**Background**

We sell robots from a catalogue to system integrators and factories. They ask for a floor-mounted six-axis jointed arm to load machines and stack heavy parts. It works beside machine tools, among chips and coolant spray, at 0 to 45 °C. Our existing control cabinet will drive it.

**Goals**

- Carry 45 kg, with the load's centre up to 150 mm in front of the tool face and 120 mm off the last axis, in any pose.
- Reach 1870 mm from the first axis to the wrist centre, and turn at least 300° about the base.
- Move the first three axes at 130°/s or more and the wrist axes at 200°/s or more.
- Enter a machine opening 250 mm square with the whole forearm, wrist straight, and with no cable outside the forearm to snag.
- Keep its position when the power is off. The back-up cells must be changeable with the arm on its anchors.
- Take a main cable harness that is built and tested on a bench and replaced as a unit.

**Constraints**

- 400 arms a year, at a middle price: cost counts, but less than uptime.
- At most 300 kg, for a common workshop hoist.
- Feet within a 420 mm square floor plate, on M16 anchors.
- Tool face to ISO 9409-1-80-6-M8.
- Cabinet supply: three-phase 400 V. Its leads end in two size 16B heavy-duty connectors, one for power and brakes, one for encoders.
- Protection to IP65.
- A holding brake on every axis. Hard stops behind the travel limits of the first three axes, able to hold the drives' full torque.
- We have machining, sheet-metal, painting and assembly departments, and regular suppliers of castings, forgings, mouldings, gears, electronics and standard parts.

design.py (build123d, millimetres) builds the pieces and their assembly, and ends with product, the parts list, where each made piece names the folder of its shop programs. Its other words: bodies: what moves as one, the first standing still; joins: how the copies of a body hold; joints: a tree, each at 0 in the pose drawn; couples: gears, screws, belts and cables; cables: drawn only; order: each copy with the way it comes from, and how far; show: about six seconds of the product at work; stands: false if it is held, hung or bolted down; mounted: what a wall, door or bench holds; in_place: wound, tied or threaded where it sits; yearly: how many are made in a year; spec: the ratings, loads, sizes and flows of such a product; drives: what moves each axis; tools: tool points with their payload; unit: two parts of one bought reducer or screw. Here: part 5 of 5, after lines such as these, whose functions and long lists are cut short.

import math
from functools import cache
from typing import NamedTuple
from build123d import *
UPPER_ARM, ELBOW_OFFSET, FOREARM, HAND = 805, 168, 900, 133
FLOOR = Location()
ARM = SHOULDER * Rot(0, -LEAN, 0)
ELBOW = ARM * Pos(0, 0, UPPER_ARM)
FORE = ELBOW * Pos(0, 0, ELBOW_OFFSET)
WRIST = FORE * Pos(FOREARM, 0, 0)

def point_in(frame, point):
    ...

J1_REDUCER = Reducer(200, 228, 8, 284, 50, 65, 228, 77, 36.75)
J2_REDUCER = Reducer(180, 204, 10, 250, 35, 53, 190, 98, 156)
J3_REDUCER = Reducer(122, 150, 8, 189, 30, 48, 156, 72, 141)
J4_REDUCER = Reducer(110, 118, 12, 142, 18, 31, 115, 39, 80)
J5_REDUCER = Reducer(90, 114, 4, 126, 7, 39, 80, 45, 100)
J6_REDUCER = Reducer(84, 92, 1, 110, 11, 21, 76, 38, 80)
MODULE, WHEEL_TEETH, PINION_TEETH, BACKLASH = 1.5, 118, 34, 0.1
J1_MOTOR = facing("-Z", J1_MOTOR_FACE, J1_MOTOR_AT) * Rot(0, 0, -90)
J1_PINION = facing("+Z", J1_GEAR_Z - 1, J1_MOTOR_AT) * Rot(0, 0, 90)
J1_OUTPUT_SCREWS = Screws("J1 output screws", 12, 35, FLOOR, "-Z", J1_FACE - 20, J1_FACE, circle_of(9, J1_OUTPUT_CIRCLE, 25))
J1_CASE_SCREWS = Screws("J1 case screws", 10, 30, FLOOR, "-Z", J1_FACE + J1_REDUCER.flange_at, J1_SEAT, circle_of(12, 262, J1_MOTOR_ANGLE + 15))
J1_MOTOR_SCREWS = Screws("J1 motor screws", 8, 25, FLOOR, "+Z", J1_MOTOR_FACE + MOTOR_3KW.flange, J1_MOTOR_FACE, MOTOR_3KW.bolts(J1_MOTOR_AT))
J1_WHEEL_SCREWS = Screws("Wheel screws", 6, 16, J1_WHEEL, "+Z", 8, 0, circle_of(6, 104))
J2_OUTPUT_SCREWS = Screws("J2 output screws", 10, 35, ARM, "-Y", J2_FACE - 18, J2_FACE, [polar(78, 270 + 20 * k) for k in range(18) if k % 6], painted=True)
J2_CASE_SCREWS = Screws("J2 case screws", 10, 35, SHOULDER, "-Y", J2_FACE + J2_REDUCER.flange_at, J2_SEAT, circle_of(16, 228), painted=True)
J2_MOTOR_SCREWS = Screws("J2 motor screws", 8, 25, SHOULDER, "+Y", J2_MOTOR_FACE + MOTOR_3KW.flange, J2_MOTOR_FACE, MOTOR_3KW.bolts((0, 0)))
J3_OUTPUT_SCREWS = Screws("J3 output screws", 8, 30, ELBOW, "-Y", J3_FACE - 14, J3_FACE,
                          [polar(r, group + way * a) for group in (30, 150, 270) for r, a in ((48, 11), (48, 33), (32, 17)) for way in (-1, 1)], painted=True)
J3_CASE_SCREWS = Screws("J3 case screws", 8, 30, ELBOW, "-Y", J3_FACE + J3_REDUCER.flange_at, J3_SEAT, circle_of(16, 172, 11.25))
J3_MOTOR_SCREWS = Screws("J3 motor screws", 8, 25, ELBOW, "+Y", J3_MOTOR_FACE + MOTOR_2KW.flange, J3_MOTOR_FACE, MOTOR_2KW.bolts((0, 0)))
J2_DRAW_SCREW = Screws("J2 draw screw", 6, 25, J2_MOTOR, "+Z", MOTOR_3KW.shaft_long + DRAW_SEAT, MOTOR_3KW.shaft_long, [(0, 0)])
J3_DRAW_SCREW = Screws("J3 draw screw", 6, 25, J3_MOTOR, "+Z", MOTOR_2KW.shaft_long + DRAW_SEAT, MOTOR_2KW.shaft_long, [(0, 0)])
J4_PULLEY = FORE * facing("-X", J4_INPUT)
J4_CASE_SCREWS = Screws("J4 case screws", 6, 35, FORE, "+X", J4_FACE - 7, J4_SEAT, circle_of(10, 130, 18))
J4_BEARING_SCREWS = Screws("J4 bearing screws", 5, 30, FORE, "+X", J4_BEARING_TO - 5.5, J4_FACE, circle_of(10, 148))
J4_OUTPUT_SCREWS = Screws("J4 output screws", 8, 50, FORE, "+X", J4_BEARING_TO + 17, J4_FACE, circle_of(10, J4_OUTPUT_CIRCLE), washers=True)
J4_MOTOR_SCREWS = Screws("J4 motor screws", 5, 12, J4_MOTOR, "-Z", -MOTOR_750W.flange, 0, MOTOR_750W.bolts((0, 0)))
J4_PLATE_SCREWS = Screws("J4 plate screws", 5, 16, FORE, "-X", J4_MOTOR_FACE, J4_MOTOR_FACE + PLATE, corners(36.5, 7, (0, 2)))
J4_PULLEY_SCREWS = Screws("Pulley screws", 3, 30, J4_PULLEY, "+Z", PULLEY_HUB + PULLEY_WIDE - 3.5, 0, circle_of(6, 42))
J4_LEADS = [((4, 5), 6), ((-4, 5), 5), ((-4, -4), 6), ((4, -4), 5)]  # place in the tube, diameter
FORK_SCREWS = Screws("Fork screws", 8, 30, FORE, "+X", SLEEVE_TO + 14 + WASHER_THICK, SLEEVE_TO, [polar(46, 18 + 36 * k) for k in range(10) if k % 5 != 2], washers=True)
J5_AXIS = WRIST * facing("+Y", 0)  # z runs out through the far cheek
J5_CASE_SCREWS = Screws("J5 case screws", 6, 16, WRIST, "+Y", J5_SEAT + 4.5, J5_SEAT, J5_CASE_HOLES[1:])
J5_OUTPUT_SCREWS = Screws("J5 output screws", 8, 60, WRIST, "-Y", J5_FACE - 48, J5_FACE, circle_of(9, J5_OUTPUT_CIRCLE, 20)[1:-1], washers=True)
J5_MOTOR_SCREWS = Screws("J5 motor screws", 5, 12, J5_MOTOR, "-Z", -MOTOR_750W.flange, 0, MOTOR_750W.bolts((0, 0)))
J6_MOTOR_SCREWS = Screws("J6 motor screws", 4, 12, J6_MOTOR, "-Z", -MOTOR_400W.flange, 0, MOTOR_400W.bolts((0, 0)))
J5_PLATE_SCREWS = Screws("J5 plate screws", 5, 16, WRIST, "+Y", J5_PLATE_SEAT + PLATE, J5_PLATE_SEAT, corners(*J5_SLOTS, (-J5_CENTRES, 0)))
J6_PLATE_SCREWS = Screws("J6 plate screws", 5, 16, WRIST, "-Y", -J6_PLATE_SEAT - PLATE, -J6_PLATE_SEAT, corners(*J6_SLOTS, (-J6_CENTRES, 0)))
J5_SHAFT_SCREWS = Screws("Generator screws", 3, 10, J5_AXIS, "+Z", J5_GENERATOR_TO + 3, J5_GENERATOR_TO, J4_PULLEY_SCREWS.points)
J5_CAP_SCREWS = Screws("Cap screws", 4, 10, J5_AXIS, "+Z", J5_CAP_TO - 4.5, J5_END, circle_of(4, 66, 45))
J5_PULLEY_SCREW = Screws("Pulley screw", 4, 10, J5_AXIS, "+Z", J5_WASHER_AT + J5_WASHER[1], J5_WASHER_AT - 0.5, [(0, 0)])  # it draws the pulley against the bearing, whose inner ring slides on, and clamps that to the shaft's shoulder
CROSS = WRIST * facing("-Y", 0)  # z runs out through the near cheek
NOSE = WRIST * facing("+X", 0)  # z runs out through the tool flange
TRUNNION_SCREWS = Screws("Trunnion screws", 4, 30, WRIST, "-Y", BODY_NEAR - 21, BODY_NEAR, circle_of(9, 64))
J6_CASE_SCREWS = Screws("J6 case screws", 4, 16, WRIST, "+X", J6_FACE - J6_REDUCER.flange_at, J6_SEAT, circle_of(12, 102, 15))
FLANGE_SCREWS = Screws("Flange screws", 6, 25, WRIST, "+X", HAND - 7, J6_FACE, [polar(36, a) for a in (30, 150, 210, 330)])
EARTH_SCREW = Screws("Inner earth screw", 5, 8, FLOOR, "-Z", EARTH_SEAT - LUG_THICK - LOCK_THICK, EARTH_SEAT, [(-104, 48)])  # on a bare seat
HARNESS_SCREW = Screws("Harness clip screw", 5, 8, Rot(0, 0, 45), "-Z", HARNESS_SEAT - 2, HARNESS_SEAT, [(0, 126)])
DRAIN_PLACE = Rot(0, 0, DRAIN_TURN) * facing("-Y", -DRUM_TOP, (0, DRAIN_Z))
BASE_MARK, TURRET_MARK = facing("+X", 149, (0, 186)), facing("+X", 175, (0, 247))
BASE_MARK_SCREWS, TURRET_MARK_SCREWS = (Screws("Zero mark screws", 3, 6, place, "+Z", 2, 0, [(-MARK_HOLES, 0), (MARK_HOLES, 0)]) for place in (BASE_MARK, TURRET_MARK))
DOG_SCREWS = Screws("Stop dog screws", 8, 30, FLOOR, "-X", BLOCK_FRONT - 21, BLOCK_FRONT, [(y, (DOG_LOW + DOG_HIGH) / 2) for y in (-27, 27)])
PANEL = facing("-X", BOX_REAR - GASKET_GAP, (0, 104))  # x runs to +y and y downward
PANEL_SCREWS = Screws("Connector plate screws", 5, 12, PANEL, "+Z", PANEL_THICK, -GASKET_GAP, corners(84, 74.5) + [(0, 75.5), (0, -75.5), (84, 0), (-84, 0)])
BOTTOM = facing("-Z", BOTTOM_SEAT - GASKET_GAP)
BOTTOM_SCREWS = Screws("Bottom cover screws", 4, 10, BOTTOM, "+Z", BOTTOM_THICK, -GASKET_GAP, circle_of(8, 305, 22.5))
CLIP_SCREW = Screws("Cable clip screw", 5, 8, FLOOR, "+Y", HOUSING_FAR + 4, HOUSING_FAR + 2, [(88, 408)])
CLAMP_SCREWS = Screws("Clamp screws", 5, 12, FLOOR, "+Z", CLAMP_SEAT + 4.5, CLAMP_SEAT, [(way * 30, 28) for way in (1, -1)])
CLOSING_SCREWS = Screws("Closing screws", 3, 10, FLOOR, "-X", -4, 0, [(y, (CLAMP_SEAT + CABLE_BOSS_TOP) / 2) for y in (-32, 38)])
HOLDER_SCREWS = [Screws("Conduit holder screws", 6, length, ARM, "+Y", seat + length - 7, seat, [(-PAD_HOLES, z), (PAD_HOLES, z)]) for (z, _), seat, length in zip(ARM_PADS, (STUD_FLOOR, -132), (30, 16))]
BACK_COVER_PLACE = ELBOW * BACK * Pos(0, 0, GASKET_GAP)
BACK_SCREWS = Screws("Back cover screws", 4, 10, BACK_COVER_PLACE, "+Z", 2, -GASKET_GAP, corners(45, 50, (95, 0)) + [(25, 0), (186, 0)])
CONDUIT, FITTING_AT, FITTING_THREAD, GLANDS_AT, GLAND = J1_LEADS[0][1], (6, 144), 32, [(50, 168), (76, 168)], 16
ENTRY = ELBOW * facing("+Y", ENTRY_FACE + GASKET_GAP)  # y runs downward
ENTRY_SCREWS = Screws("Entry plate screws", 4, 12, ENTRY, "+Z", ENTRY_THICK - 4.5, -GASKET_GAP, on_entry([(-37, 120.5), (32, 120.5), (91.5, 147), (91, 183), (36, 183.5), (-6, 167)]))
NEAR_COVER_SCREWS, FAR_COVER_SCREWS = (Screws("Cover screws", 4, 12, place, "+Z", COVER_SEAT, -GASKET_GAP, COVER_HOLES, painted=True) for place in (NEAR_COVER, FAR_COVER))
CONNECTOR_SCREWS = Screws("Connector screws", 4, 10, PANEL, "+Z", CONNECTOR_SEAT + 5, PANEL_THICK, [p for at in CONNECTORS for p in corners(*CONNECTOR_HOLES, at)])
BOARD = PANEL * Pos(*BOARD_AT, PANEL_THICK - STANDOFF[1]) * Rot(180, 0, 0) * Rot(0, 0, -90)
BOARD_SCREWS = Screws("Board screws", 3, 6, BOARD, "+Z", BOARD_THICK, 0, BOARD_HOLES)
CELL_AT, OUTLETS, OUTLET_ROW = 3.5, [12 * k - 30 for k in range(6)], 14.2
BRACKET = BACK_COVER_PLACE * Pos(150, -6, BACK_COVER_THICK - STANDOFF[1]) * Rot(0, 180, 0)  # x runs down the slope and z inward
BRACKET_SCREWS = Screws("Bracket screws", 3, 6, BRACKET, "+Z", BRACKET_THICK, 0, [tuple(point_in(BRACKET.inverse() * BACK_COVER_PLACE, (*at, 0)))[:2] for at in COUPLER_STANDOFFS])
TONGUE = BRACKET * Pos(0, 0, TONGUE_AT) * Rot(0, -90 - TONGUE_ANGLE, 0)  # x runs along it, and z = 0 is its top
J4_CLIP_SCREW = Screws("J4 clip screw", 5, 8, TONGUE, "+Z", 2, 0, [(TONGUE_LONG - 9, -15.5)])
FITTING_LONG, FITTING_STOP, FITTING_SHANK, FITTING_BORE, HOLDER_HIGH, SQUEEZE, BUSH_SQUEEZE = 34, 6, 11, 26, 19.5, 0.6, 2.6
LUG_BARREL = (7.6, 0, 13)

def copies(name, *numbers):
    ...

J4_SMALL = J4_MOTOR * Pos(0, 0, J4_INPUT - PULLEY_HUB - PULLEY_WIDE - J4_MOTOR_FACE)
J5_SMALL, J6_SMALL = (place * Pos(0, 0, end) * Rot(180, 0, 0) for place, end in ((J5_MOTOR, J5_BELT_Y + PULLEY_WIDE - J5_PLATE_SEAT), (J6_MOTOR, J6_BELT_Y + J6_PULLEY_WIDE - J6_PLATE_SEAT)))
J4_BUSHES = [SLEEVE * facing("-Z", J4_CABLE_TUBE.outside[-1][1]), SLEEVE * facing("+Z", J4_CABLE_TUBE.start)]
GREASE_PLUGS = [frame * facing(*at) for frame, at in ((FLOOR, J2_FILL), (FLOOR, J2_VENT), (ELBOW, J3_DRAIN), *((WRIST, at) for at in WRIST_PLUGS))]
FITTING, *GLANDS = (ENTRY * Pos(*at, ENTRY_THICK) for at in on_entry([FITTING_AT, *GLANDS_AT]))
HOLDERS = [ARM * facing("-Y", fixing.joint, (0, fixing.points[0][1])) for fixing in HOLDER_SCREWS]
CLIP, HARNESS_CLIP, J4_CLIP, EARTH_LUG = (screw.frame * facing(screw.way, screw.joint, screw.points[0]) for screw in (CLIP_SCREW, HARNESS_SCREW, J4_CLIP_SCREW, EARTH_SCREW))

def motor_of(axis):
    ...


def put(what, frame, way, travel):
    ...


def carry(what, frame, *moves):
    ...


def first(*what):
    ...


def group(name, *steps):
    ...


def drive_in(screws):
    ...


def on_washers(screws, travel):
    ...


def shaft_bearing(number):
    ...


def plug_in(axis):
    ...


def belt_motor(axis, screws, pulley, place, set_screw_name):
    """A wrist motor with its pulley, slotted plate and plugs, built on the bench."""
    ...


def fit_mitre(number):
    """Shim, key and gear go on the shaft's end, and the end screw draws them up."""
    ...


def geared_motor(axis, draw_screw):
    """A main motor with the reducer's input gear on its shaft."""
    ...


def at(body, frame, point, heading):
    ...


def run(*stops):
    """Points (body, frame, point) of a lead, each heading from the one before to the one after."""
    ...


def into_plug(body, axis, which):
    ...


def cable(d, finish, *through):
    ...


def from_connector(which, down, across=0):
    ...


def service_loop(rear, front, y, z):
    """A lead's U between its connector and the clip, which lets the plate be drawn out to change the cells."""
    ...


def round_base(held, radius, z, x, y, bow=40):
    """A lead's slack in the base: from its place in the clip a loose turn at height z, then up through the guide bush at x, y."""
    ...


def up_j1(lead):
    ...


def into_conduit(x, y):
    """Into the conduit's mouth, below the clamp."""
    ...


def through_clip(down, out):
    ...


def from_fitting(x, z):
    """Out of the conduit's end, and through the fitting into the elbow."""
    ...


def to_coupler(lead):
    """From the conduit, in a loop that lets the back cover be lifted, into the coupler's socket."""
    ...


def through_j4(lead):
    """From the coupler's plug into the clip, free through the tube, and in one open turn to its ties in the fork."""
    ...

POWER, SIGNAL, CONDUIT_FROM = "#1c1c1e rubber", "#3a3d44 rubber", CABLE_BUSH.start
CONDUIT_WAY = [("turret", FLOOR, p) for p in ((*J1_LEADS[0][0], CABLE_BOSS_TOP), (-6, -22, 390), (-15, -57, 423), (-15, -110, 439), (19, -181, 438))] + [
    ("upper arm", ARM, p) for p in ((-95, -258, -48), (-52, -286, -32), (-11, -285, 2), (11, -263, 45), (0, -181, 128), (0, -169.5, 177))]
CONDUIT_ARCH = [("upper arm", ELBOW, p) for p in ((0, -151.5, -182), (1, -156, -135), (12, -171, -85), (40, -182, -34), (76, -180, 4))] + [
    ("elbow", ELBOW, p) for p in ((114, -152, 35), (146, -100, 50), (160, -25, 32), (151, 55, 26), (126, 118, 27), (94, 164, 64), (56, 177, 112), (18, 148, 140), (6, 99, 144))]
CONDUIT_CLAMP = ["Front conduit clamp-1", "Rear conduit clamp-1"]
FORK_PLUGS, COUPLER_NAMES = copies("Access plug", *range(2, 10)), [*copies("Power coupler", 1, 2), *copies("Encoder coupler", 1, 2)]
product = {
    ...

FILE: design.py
    # A turn of J5 also rolls the mitre gears on each other, and the J6 motor makes up for it; the couples leave that out
    "couples": [
        {"follows": "J1 input", "drive": "J1", "ratio": -J1_REDUCER.ratio, "between": ["J1 reducer input-1", "J1 reducer carrier-1"], "unit": True},
        {"follows": "J1 rotor", "drive": "J1 input", "ratio": -WHEEL_TEETH / PINION_TEETH, "between": ["J1 pinion-1", "J1 wheel-1"]},
        {"follows": "J2 rotor", "drive": "J2", "ratio": J2_REDUCER.ratio, "between": ["J2 input gear-1", "J2 reducer carrier-1"], "unit": True},
        {"follows": "J3 rotor", "drive": "J3", "ratio": -J3_REDUCER.ratio, "between": ["J3 input gear-1", "J3 reducer carrier-1"], "unit": True},
        {"follows": "J4 input", "drive": "J4", "ratio": -J4_REDUCER.ratio, "between": ["J4 wave generator-1", "J4 reducer output-1"], "unit": True},
        {"follows": "J4 rotor", "drive": "J4 input", "between": ["Motor pulley-1", "Reducer pulley-1"], "belt": "J4 belt-1"},
        {"follows": "J5 input", "drive": "J5", "ratio": -J5_REDUCER.ratio, "between": ["J5 wave generator-1", "J5 reducer output-1"], "unit": True},
        {"follows": "J5 rotor", "drive": "J5 input", "between": ["Motor pulley-2", "J5 pulley-1"], "belt": "J5 belt-1"},
        {"follows": "J6 input", "drive": "J6", "ratio": -J6_REDUCER.ratio, "between": ["J6 wave generator-1", "J6 reducer output-1"], "unit": True},
        {"follows": "cross shaft", "drive": "J6 input", "ratio": -1, "between": ["Mitre gear-1", "Mitre gear-2"]},
        {"follows": "J6 rotor", "drive": "cross shaft", "between": ["J6 pulley-1", "J6 pulley-2"], "belt": "J6 belt-1"}],
    # Rated is the smaller of the reducer's steady torque and what the motor gives through it; peak is the drive's limit, no more than the reducer allows in starting and stopping.
    # The centre of the 45 kg may lie 150 out from the flange and 120 off the J6 axis. Stretched level with it, J2 holds 1750 N m, the J1 bearing 2050, J3 760, J4 and J5 140, and J6 53.
    # At J2's peak the J1 bearing takes 4500 N m and J5 365. J3's peak would put up to 500 on J5, under its momentary 700; with the full load the controller ramps J3 so that J5 keeps to its peak.
    "drives": [{"joint": f"J{axis}", "by": motor_of(axis)[:2], "rated": rated, "peak": peak, "speed": speed, "brake": True, **({"with": "J5"} if axis == 6 else {})}
               for axis, rated, peak, speed in ((1, 1450, 2450, 185), (2, 1780, 4000, 150), (3, 860, 2500, 190), (4, 150, 390, 300), (5, 185, 398, 240), (6, 70, 178, 420))],
    "tools": [{"on": "Tool flange-1", "at": list(point_in(NOSE, (0, 0, HAND))), "payload_kg": 45}],
    # Rails, all from the cabinet: three-phase 400 V from six drives (peak 30 A on J1 and J2, 20 A on J3, 8 A on J4 and J5, 5 A on J6), 24 V 4 A for the brakes, 5 V 1.2 A for the encoders.
    # The cabinet's two-channel stop circuit cuts the drives and the brake rail. The battery board feeds the encoders from 3.6 V cells, under 1 mA, while the cabinet is off.
    # Each black lead carries a motor's three phases, earth and brake pair from the power connector; each grey lead an encoder's data, 5 V and battery pair from the signal connector.
    # The green lead bonds the base to the cabinet's protective earth, and each motor's earth bonds its link.
    # The leads of J3 to J6 lie in the base as two bundles, and run on unbroken inside the conduit from the turret's clamp to the elbow's entry plate.
    # The harness goes in and comes out with its plugs on: the bush is slit, the clamp and the holders open, and the entry plate stays on it with fitting and glands.
    # All twist over 0.75 m at J1, between the harness clip and the bush, and those of J5 and J6 over 0.55 m at J4, between the J4 clip and their ties in the fork.
    "cables": [
        cable(CONDUIT, POWER, into_conduit(0, 0), at("turret", FLOOR, CONDUIT_WAY[0][2], (0, 0, 1)), *run(*CONDUIT_WAY), *(at("upper arm", place, (0, y, HOLDER_HIGH), (0, 1, 0)) for place in HOLDERS[:1] for y in (-8, 8)), at("upper arm", ARM, (0, -166, 470), (0, 0.04, 1)),
              *(at("upper arm", HOLDERS[1], (0, y, HOLDER_HIGH), (0, 1, 0)) for y in (-8, 8)), *run(*CONDUIT_ARCH), at("elbow", FITTING, (0, 0, FITTING_STOP), (0, 0, -1))),
        cable(14, POWER, from_connector(0, 28), *service_loop(-156, -76, -39, 44), *round_base((-4, 6.5), 112, 42, 5, -10, 24), into_conduit(5, 0)),
        cable(10, SIGNAL, from_connector(1, 32), *service_loop(-136, -62, -48, 70), *round_base((8, 5), 92, 42, -8, -8, 44), into_conduit(-7.5, 0)),
        *(cable(2, "red rubber", from_connector(1, x * 0.9, -11), at("base", PANEL, (-32, x * 0.95, -36), (-1, 0, 0)), at("base", BOARD, (x, OUTLET_ROW, 8), (0, 0, -1))) for x in OUTLETS),
        cable(4, "#5a9a2a rubber", from_connector(0, -34), *service_loop(-165, -115, -30, 145), at("base", EARTH_LUG, LUG_BARREL, (0, 0, -1))),
        cable(9, POWER, from_connector(0, 8), *service_loop(-152, -94, -43, 56), *round_base((-9, -4), 112, 62, 5.5, 12), *up_j1(1), *through_clip(4.7, 0), at("turret", FLOOR, (132, 80, 372), (0, 1, -0.1)), at("turret", FLOOR, (40, 206, 368), (-1, 0, 0)), into_plug("turret", 1, 0)),
        cable(6, SIGNAL, from_connector(1, 16, 4), *service_loop(-162, -80, -38, 98), *round_base((10, -3.5), 92, 62, -14, 9, 52), *up_j1(2), *through_clip(0, 6.5), at("turret", FLOOR, (116, 70, 388), (-0.1, 1, 0)), at("turret", FLOOR, (66, 200, 392), (-1, 0.3, 0.3)), into_plug("turret", 1, 1)),
        cable(9, POWER, from_connector(0, -8), *service_loop(-150, -94, -39, 90), *round_base((-1.5, -10), 112, 78, -5, 12), *up_j1(3), *through_clip(-4.7, 0), into_plug("turret", 2, 0)),
        cable(6, SIGNAL, from_connector(1, 2, 4), *service_loop(-162, -82, -38, 116), *round_base((6, -9), 92, 78, 14, 7), *up_j1(4), *through_clip(0, -6.5), at("turret", FLOOR, (150, 42, 392), (1, 0.8, 0.2)), into_plug("turret", 2, 1)),
        cable(8, POWER, *from_fitting(6, -4), at("elbow", ELBOW, (31, 25, 154), (0.8, 0, 0.6)), at("elbow", GLANDS[0], (0, 0, -16), (0, 0, 1)), at("elbow", GLANDS[0], (0, 0, 27), (0, 0, 1)),
              at("elbow", ELBOW, (-20, 136, 180), (-1, 0, 0)), into_plug("elbow", 3, 0)),
        cable(6, SIGNAL, *from_fitting(7, 4), at("elbow", ELBOW, (44, 14, 162), (1, 0, 0.3)), at("elbow", GLANDS[1], (0, 0, -16), (0, 0, 1)), at("elbow", GLANDS[1], (0, 0, 27), (0, 0, 1)),
              at("elbow", ELBOW, (-20, 192, 170), (-1, 0.2, -0.2)), into_plug("elbow", 3, 1)),
        cable(6, POWER, *from_fitting(1, 8), at("elbow", ELBOW, (27, 32, 160), (1, 0.1, 0.6)), at("elbow", ELBOW, (70, 36, 180), (1, 0, 0)), into_plug("elbow", 4, 0)),
        cable(5, SIGNAL, *from_fitting(-5, 8), at("elbow", ELBOW, (18, 30, 149), (1, 0, 0)), into_plug("elbow", 4, 1)),

        *(cable(d, (POWER, SIGNAL)[k % 2], *from_fitting(*mouth), *to_coupler(k)) for k, ((_, d), mouth) in enumerate(zip(J4_LEADS, ((-8, 2), (-7, -5), (-1, -8), (-1, -1))))),
        cable(6, POWER, *through_j4(0), at("forearm", FORE, (540, 8, 43), (1, 0, 0)), into_plug("forearm", 5, 0)),
        cable(5, SIGNAL, *through_j4(1), at("forearm", FORE, (540, -22, 41), (1, 0, 0)), at("forearm", FORE, (628, -28, 38), (1, -0.3, 0)), into_plug("forearm", 5, 1)),
        cable(6, POWER, *through_j4(2), into_plug("forearm", 6, 0)),
        cable(5, SIGNAL, *through_j4(3), into_plug("forearm", 6, 1))],
    "order": [
        first("Base-1"), put("J1 cable tube-1", FLOOR, "+Z", 45), put("Diamond pin 10x20-3", FLOOR, "+Z", 40), put(["Base O-ring-1", "Tube O-ring-1", "Drain O-ring-1"], FLOOR, "+Z", 140), put("Drain plug-1", DRAIN_PLACE, "+Z", 20),
        put("Guide bush-1", FLOOR, "-Z", 200), put("Stop dog-1", FLOOR, "+Z", 45), drive_in(DOG_SCREWS), put(copies("Stop pad", 1, 2), FLOOR, "+Z", 35), put("Base zero mark-1", BASE_MARK, "+Z", 15), drive_in(BASE_MARK_SCREWS),
        group("J1 reducer", first("J1 reducer case-1", "J1 reducer carrier-1", "J1 reducer input-1"), put("J1 wheel-1", FLOOR, "+Z", 15), drive_in(J1_WHEEL_SCREWS),
              put(["J1 bearing inner ring-1", "J1 bearing outer ring-1"], FLOOR, "+Z", 15)),
        group("turret", first("Turret-1"), put("J1 lip seal-1", FLOOR, "-Z", 110), put("J1 O-ring-1", FLOOR, "-Z", 40), put("@J1 reducer", FLOOR, "-Z", 100), drive_in(J1_CASE_SCREWS),
              put("Stop pin-1", FLOOR, "-Z", 45), put(copies("Taper plug", 1, 2), FLOOR, "+Z", 15), put("Turret zero mark-1", TURRET_MARK, "+Z", 15), drive_in(TURRET_MARK_SCREWS)),
        put("@turret", FLOOR, "+Z", 150), drive_in(J1_OUTPUT_SCREWS), carry("Cable bush-1", FLOOR, (0, 0, 14), (0, -160, 0)),
        group("conduit clamp", first(CONDUIT_CLAMP[0]), put(CONDUIT_CLAMP[1], FLOOR, "-X", 15), put(CLOSING_SCREWS.names, FLOOR, "-X", 45)),
        carry("@conduit clamp", FLOOR, (0, 0, 10), (0, -180, 0)), drive_in(CLAMP_SCREWS),
        group("J1 motor", first(*motor_of(1)), put("J1 pinion-1", J1_MOTOR, "+Z", 40), put("Set screw M6x8-1", J1_PINION, "+X", 15)),
        put("Motor O-ring-1", FLOOR, "+Z", 20), put("@J1 motor", FLOOR, "+Z", 360), drive_in(J1_MOTOR_SCREWS),
        put("J2 O-ring-1", FLOOR, "-Y", 60), put(["J2 reducer case-1", "J2 reducer carrier-1"], FLOOR, "-Y", 200), drive_in(J2_CASE_SCREWS),
        geared_motor(2, J2_DRAW_SCREW), put("Motor O-ring-2", FLOOR, "+Y", 20), put("@J2 motor", FLOOR, "+Y", 300), drive_in(J2_MOTOR_SCREWS),
        *(put(f"Grease plug-{n}", GREASE_PLUGS[n - 1], "+Z", 15) for n in (1, 2)),
        group("upper arm", first("Upper arm-1"), put(copies("Diamond pin 10x20", 1, 2), ARM, "+Y", 20), put(copies("Carrier O-ring", 1, 2), ARM, "+Y", 20),
              put(copies("Stop stud", 1, 2, 3), ARM, "+Y", 25), put(copies("Stop buffer", 1, 2, 3), ARM, "+Y", 25),
              carry("Conduit holder-1", ARM, (0, -3, 0), (0, 0, -75), (0, -100, 0)), carry("Conduit holder-2", ARM, (0, -2, 0), (0, 0, 80), (0, -100, 0)), *map(drive_in, HOLDER_SCREWS)),
        put("@upper arm", FLOOR, "-Y", 100), drive_in(J2_OUTPUT_SCREWS),
        geared_motor(3, J3_DRAW_SCREW), belt_motor(4, J4_MOTOR_SCREWS, "Motor pulley-1", J4_SMALL, "Set screw M4x4-1"),
        group("J4 reducer", first("J4 reducer case-1", "J4 reducer output-1", "J4 wave generator-1"), put("Reducer pulley-1", J4_PULLEY, "+Z", 10), drive_in(J4_PULLEY_SCREWS)),
        group("entry plate", first("Entry plate-1"), put(["Conduit fitting-1", *copies("Cable gland", 1, 2)], ENTRY, "+Z", 20)),
        group("elbow", first("Elbow housing-1"), put("J3 O-ring-1", ELBOW, "-Y", 50), put(["J3 reducer case-1", "J3 reducer carrier-1"], ELBOW, "-Y", 150), drive_in(J3_CASE_SCREWS),
              put("J3 ring-1", ELBOW, "-Y", 30), put("Set screw M3x6-1", ELBOW, "-X", 30), put(copies("Taper plug", 3, 4, 5, 6), ELBOW, "+Y", 30),
              put("Motor O-ring-3", ELBOW, "+Y", 50), put("@J3 motor", ELBOW, "+Y", 150), drive_in(J3_MOTOR_SCREWS), put("Grease plug-3", ELBOW, "-Z", 30),
              put("@J4 reducer", ELBOW, "+X", 70), put("J4 hub-1", ELBOW, "+X", 30), drive_in(J4_CASE_SCREWS), put(["J4 bearing inner ring-1", "J4 bearing outer ring-1"], ELBOW, "+X", 15), drive_in(J4_BEARING_SCREWS),
              carry("J4 belt-1", ELBOW, (-50, 0, 0), (0, 0, 6), (-230, 0, 0)),
              carry("@J4 motor", ELBOW, (0, 0, 4), (-8, 0, 3), (-9, 0, 0), (0, 0, 15.5), (-290, 0, 0)), put(J4_PLATE_SCREWS.names, ELBOW, "-X", 250),
              put("Access plug-1", ELBOW, "+Y", 30)),
        put("@elbow", FLOOR, "+Y", 100), drive_in(J3_OUTPUT_SCREWS), put("Entry gasket-1", ENTRY, "+Z", 50), put("@entry plate", ENTRY, "+Z", 60), drive_in(ENTRY_SCREWS),
        group("sleeve", first("Forearm sleeve-1"), put("Diamond pin 6x45-1", FORE, "-X", 60), put("J4 lip seal-1", FORE, "-X", 35), put("J4 cable tube-1", FORE, "+X", 130), *(put(f"J4 cable bush-{n}", J4_BUSHES[n - 1], "-Z", 15) for n in (1, 2)), put("Dowel 8x16-1", FORE, "+X", 15)),
        group("fork", first("Forearm fork-1"), put("Diamond pin 6x16-1", WRIST, "+Y", 25)),
        put("@sleeve", FORE, "+X", 110), *on_washers(J4_OUTPUT_SCREWS, 55), put("@fork", FORE, "+X", 30), *on_washers(FORK_SCREWS, 700), put(FORK_PLUGS, FORE, "+X", 210),
        group("J6 reducer", first("J6 reducer case-1", "J6 reducer output-1", "J6 wave generator-1"), *fit_mitre(2)),
        group("J5 input shaft", first("J5 input shaft-1"), put(shaft_bearing(3), J5_AXIS, "-Z", 15)),
        group("J5 input cap", first("J5 input cap-1"), put("J5 lip seal-1", J5_AXIS, "-Z", 12), put(shaft_bearing(4), J5_AXIS, "+Z", 15), put("Circlip-1", J5_AXIS, "+Z", 8)),
        group("J5 reducer", first("J5 reducer case-1", "J5 reducer output-1", "J5 wave generator-1"),
              put("@J5 input shaft", J5_AXIS, "+Z", 45), put(J5_SHAFT_SCREWS.names, J5_AXIS, "+Z", 30), put("@J5 input cap", J5_AXIS, "+Z", 40), drive_in(J5_CAP_SCREWS),
              carry("J5 key-1", J5_AXIS, (5, 0, 0), (0, 0, 20)), put("J5 pulley-1", J5_AXIS, "+Z", 22), put("Pulley washer-1", J5_AXIS, "+Z", 10), drive_in(J5_PULLEY_SCREW)),
        carry("@J5 reducer", WRIST, (0, -40, 0), (150, 0, 0)), drive_in(J5_CASE_SCREWS),
        group("tool flange", first("Tool flange-1"), put("Diamond pin 6x16-2", WRIST, "-X", 20)),
        group("wrist", first("Wrist body-1"), put("Diamond pin 8x16-1", WRIST, "+Y", 20), put("J6 O-ring-1", WRIST, "+X", 20), put("@J6 reducer", WRIST, "+X", 100), drive_in(J6_CASE_SCREWS), put("End ring-1", WRIST, "+X", 20), put("Flange lip seal-1", WRIST, "+X", 20),
              put("@tool flange", WRIST, "+X", 20), drive_in(FLANGE_SCREWS), *(put(f"Grease plug-{n}", GREASE_PLUGS[n - 1], "+Z", 15) for n in (4, 5))),
        carry("@wrist", WRIST, (0, -10.5, 0), (150, 0, 0)), *on_washers(J5_OUTPUT_SCREWS, 120),
        group("cross shaft", first("Cross shaft-1"), put(shaft_bearing(1), CROSS, "+Z", 70)),
        group("trunnion", first("Trunnion-1"), put("Shaft lip seal-1", CROSS, "-Z", 25), put(["Cheek bearing inner ring-1", "Cheek bearing outer ring-1"], CROSS, "+Z", 20), put("Snap ring-1", CROSS, "+Z", 8),
              put("@cross shaft", CROSS, "-Z", 70), put(shaft_bearing(2), CROSS, "+Z", 40), *fit_mitre(1), put("Key-1", CROSS, "+X", 40), put("J6 pulley-2", CROSS, "+Z", 20), put("Set screw M4x6-2", CROSS, "+X", 35)),
        put("@trunnion", CROSS, "+Z", 75), drive_in(TRUNNION_SCREWS),
        belt_motor(5, J5_MOTOR_SCREWS, "Motor pulley-2", J5_SMALL, "Set screw M4x4-2"), put("@J5 motor", WRIST, "+Y", 170), drive_in(J5_PLATE_SCREWS),
        belt_motor(6, J6_MOTOR_SCREWS, "J6 pulley-1", J6_SMALL, "Set screw M4x6-1"), put("@J6 motor", WRIST, "-Y", 160), drive_in(J6_PLATE_SCREWS),
        *({"put": [name], "in_place": "wound"} for name in ("J5 belt-1", "J6 belt-1")),
        *(step for axis in (1, 2, 3) for step in plug_in(axis)), put("Cable clip-1", FLOOR, "+Y", 200), drive_in(CLIP_SCREW),
        group("connector plate", first("Connector plate-1"), put(copies("Standoff", 1, 2, 3, 4), PANEL, "+Z", 15), put(copies("Connector seal", 1, 2), PANEL, "+Z", 15),
              put(["Power connector-1", "Signal connector-1"], PANEL, "+Z", 25), drive_in(CONNECTOR_SCREWS),
              put("Battery board-1", BOARD, "+Z", 15), drive_in(BOARD_SCREWS)),
        put("Earth lug-1", FLOOR, "-Z", 200), put("Toothed washer-1", FLOOR, "-Z", 200), drive_in(EARTH_SCREW), put("Harness clip-1", FLOOR, "-Z", 90), drive_in(HARNESS_SCREW),
        put("Bottom gasket-1", BOTTOM, "+Z", 15), put("Bottom cover-1", BOTTOM, "+Z", 15), drive_in(BOTTOM_SCREWS),
        put("Connector gasket-1", PANEL, "+Z", 15), put("@connector plate", PANEL, "+Z", 120), drive_in(PANEL_SCREWS),
        group("coupler bracket", first("Coupler bracket-1"), put("Clinch nut-1", TONGUE, "-Z", 8)),
        group("back cover", first("Back cover-1"), put(copies("Standoff", 5, 6, 7, 8), BACK_COVER_PLACE, "+Z", 15), put("@coupler bracket", BRACKET, "+Z", 15), drive_in(BRACKET_SCREWS),
              put(COUPLER_NAMES, BRACKET, "-X", 25), put("J4 clip-1", TONGUE, "+Z", 15), drive_in(J4_CLIP_SCREW)),
        put("Back gasket-1", BACK_COVER_PLACE, "+Z", 15), carry("@back cover", ELBOW, (-12, 0, 9), (-140, 0, 0)), drive_in(BACK_SCREWS),
        *(step for n, fixing in ((1, NEAR_COVER_SCREWS), (2, FAR_COVER_SCREWS)) for step in (put(f"Side gasket-{n}", fixing.frame, "+Z", 30), put(f"Side cover-{n}", fixing.frame, "+Z", 30), drive_in(fixing)))],
    "show": [{"move": {"J1": -35, "J2": 55, "J3": 5, "J5": 40}, "seconds": 1.5}, {"move": {"J2": 25, "J3": -15, "J5": 85, "J6": 90}, "seconds": 1},
             {"move": {"J1": 70, "J2": 15, "J3": 10, "J4": 180, "J5": -60, "J6": -180}, "seconds": 1.5}, {"move": {"J2": 60, "J3": 15, "J5": -25}, "seconds": 1},
             {"move": {"J1": 0, "J2": 0, "J3": 0, "J4": 0, "J5": 0, "J6": 0}, "seconds": 1.5}],
    "stands": False, "mounted": ["Base-1"],
    "spec": {"grams": 255000, "volts": 400, "ip": 65, "mates": [["Tool flange-1", "PCD 80"]], "loads": [{"on": "Tool flange-1", "newtons": 45 * 9.81, "way": [0, 0, -1]}]},
}
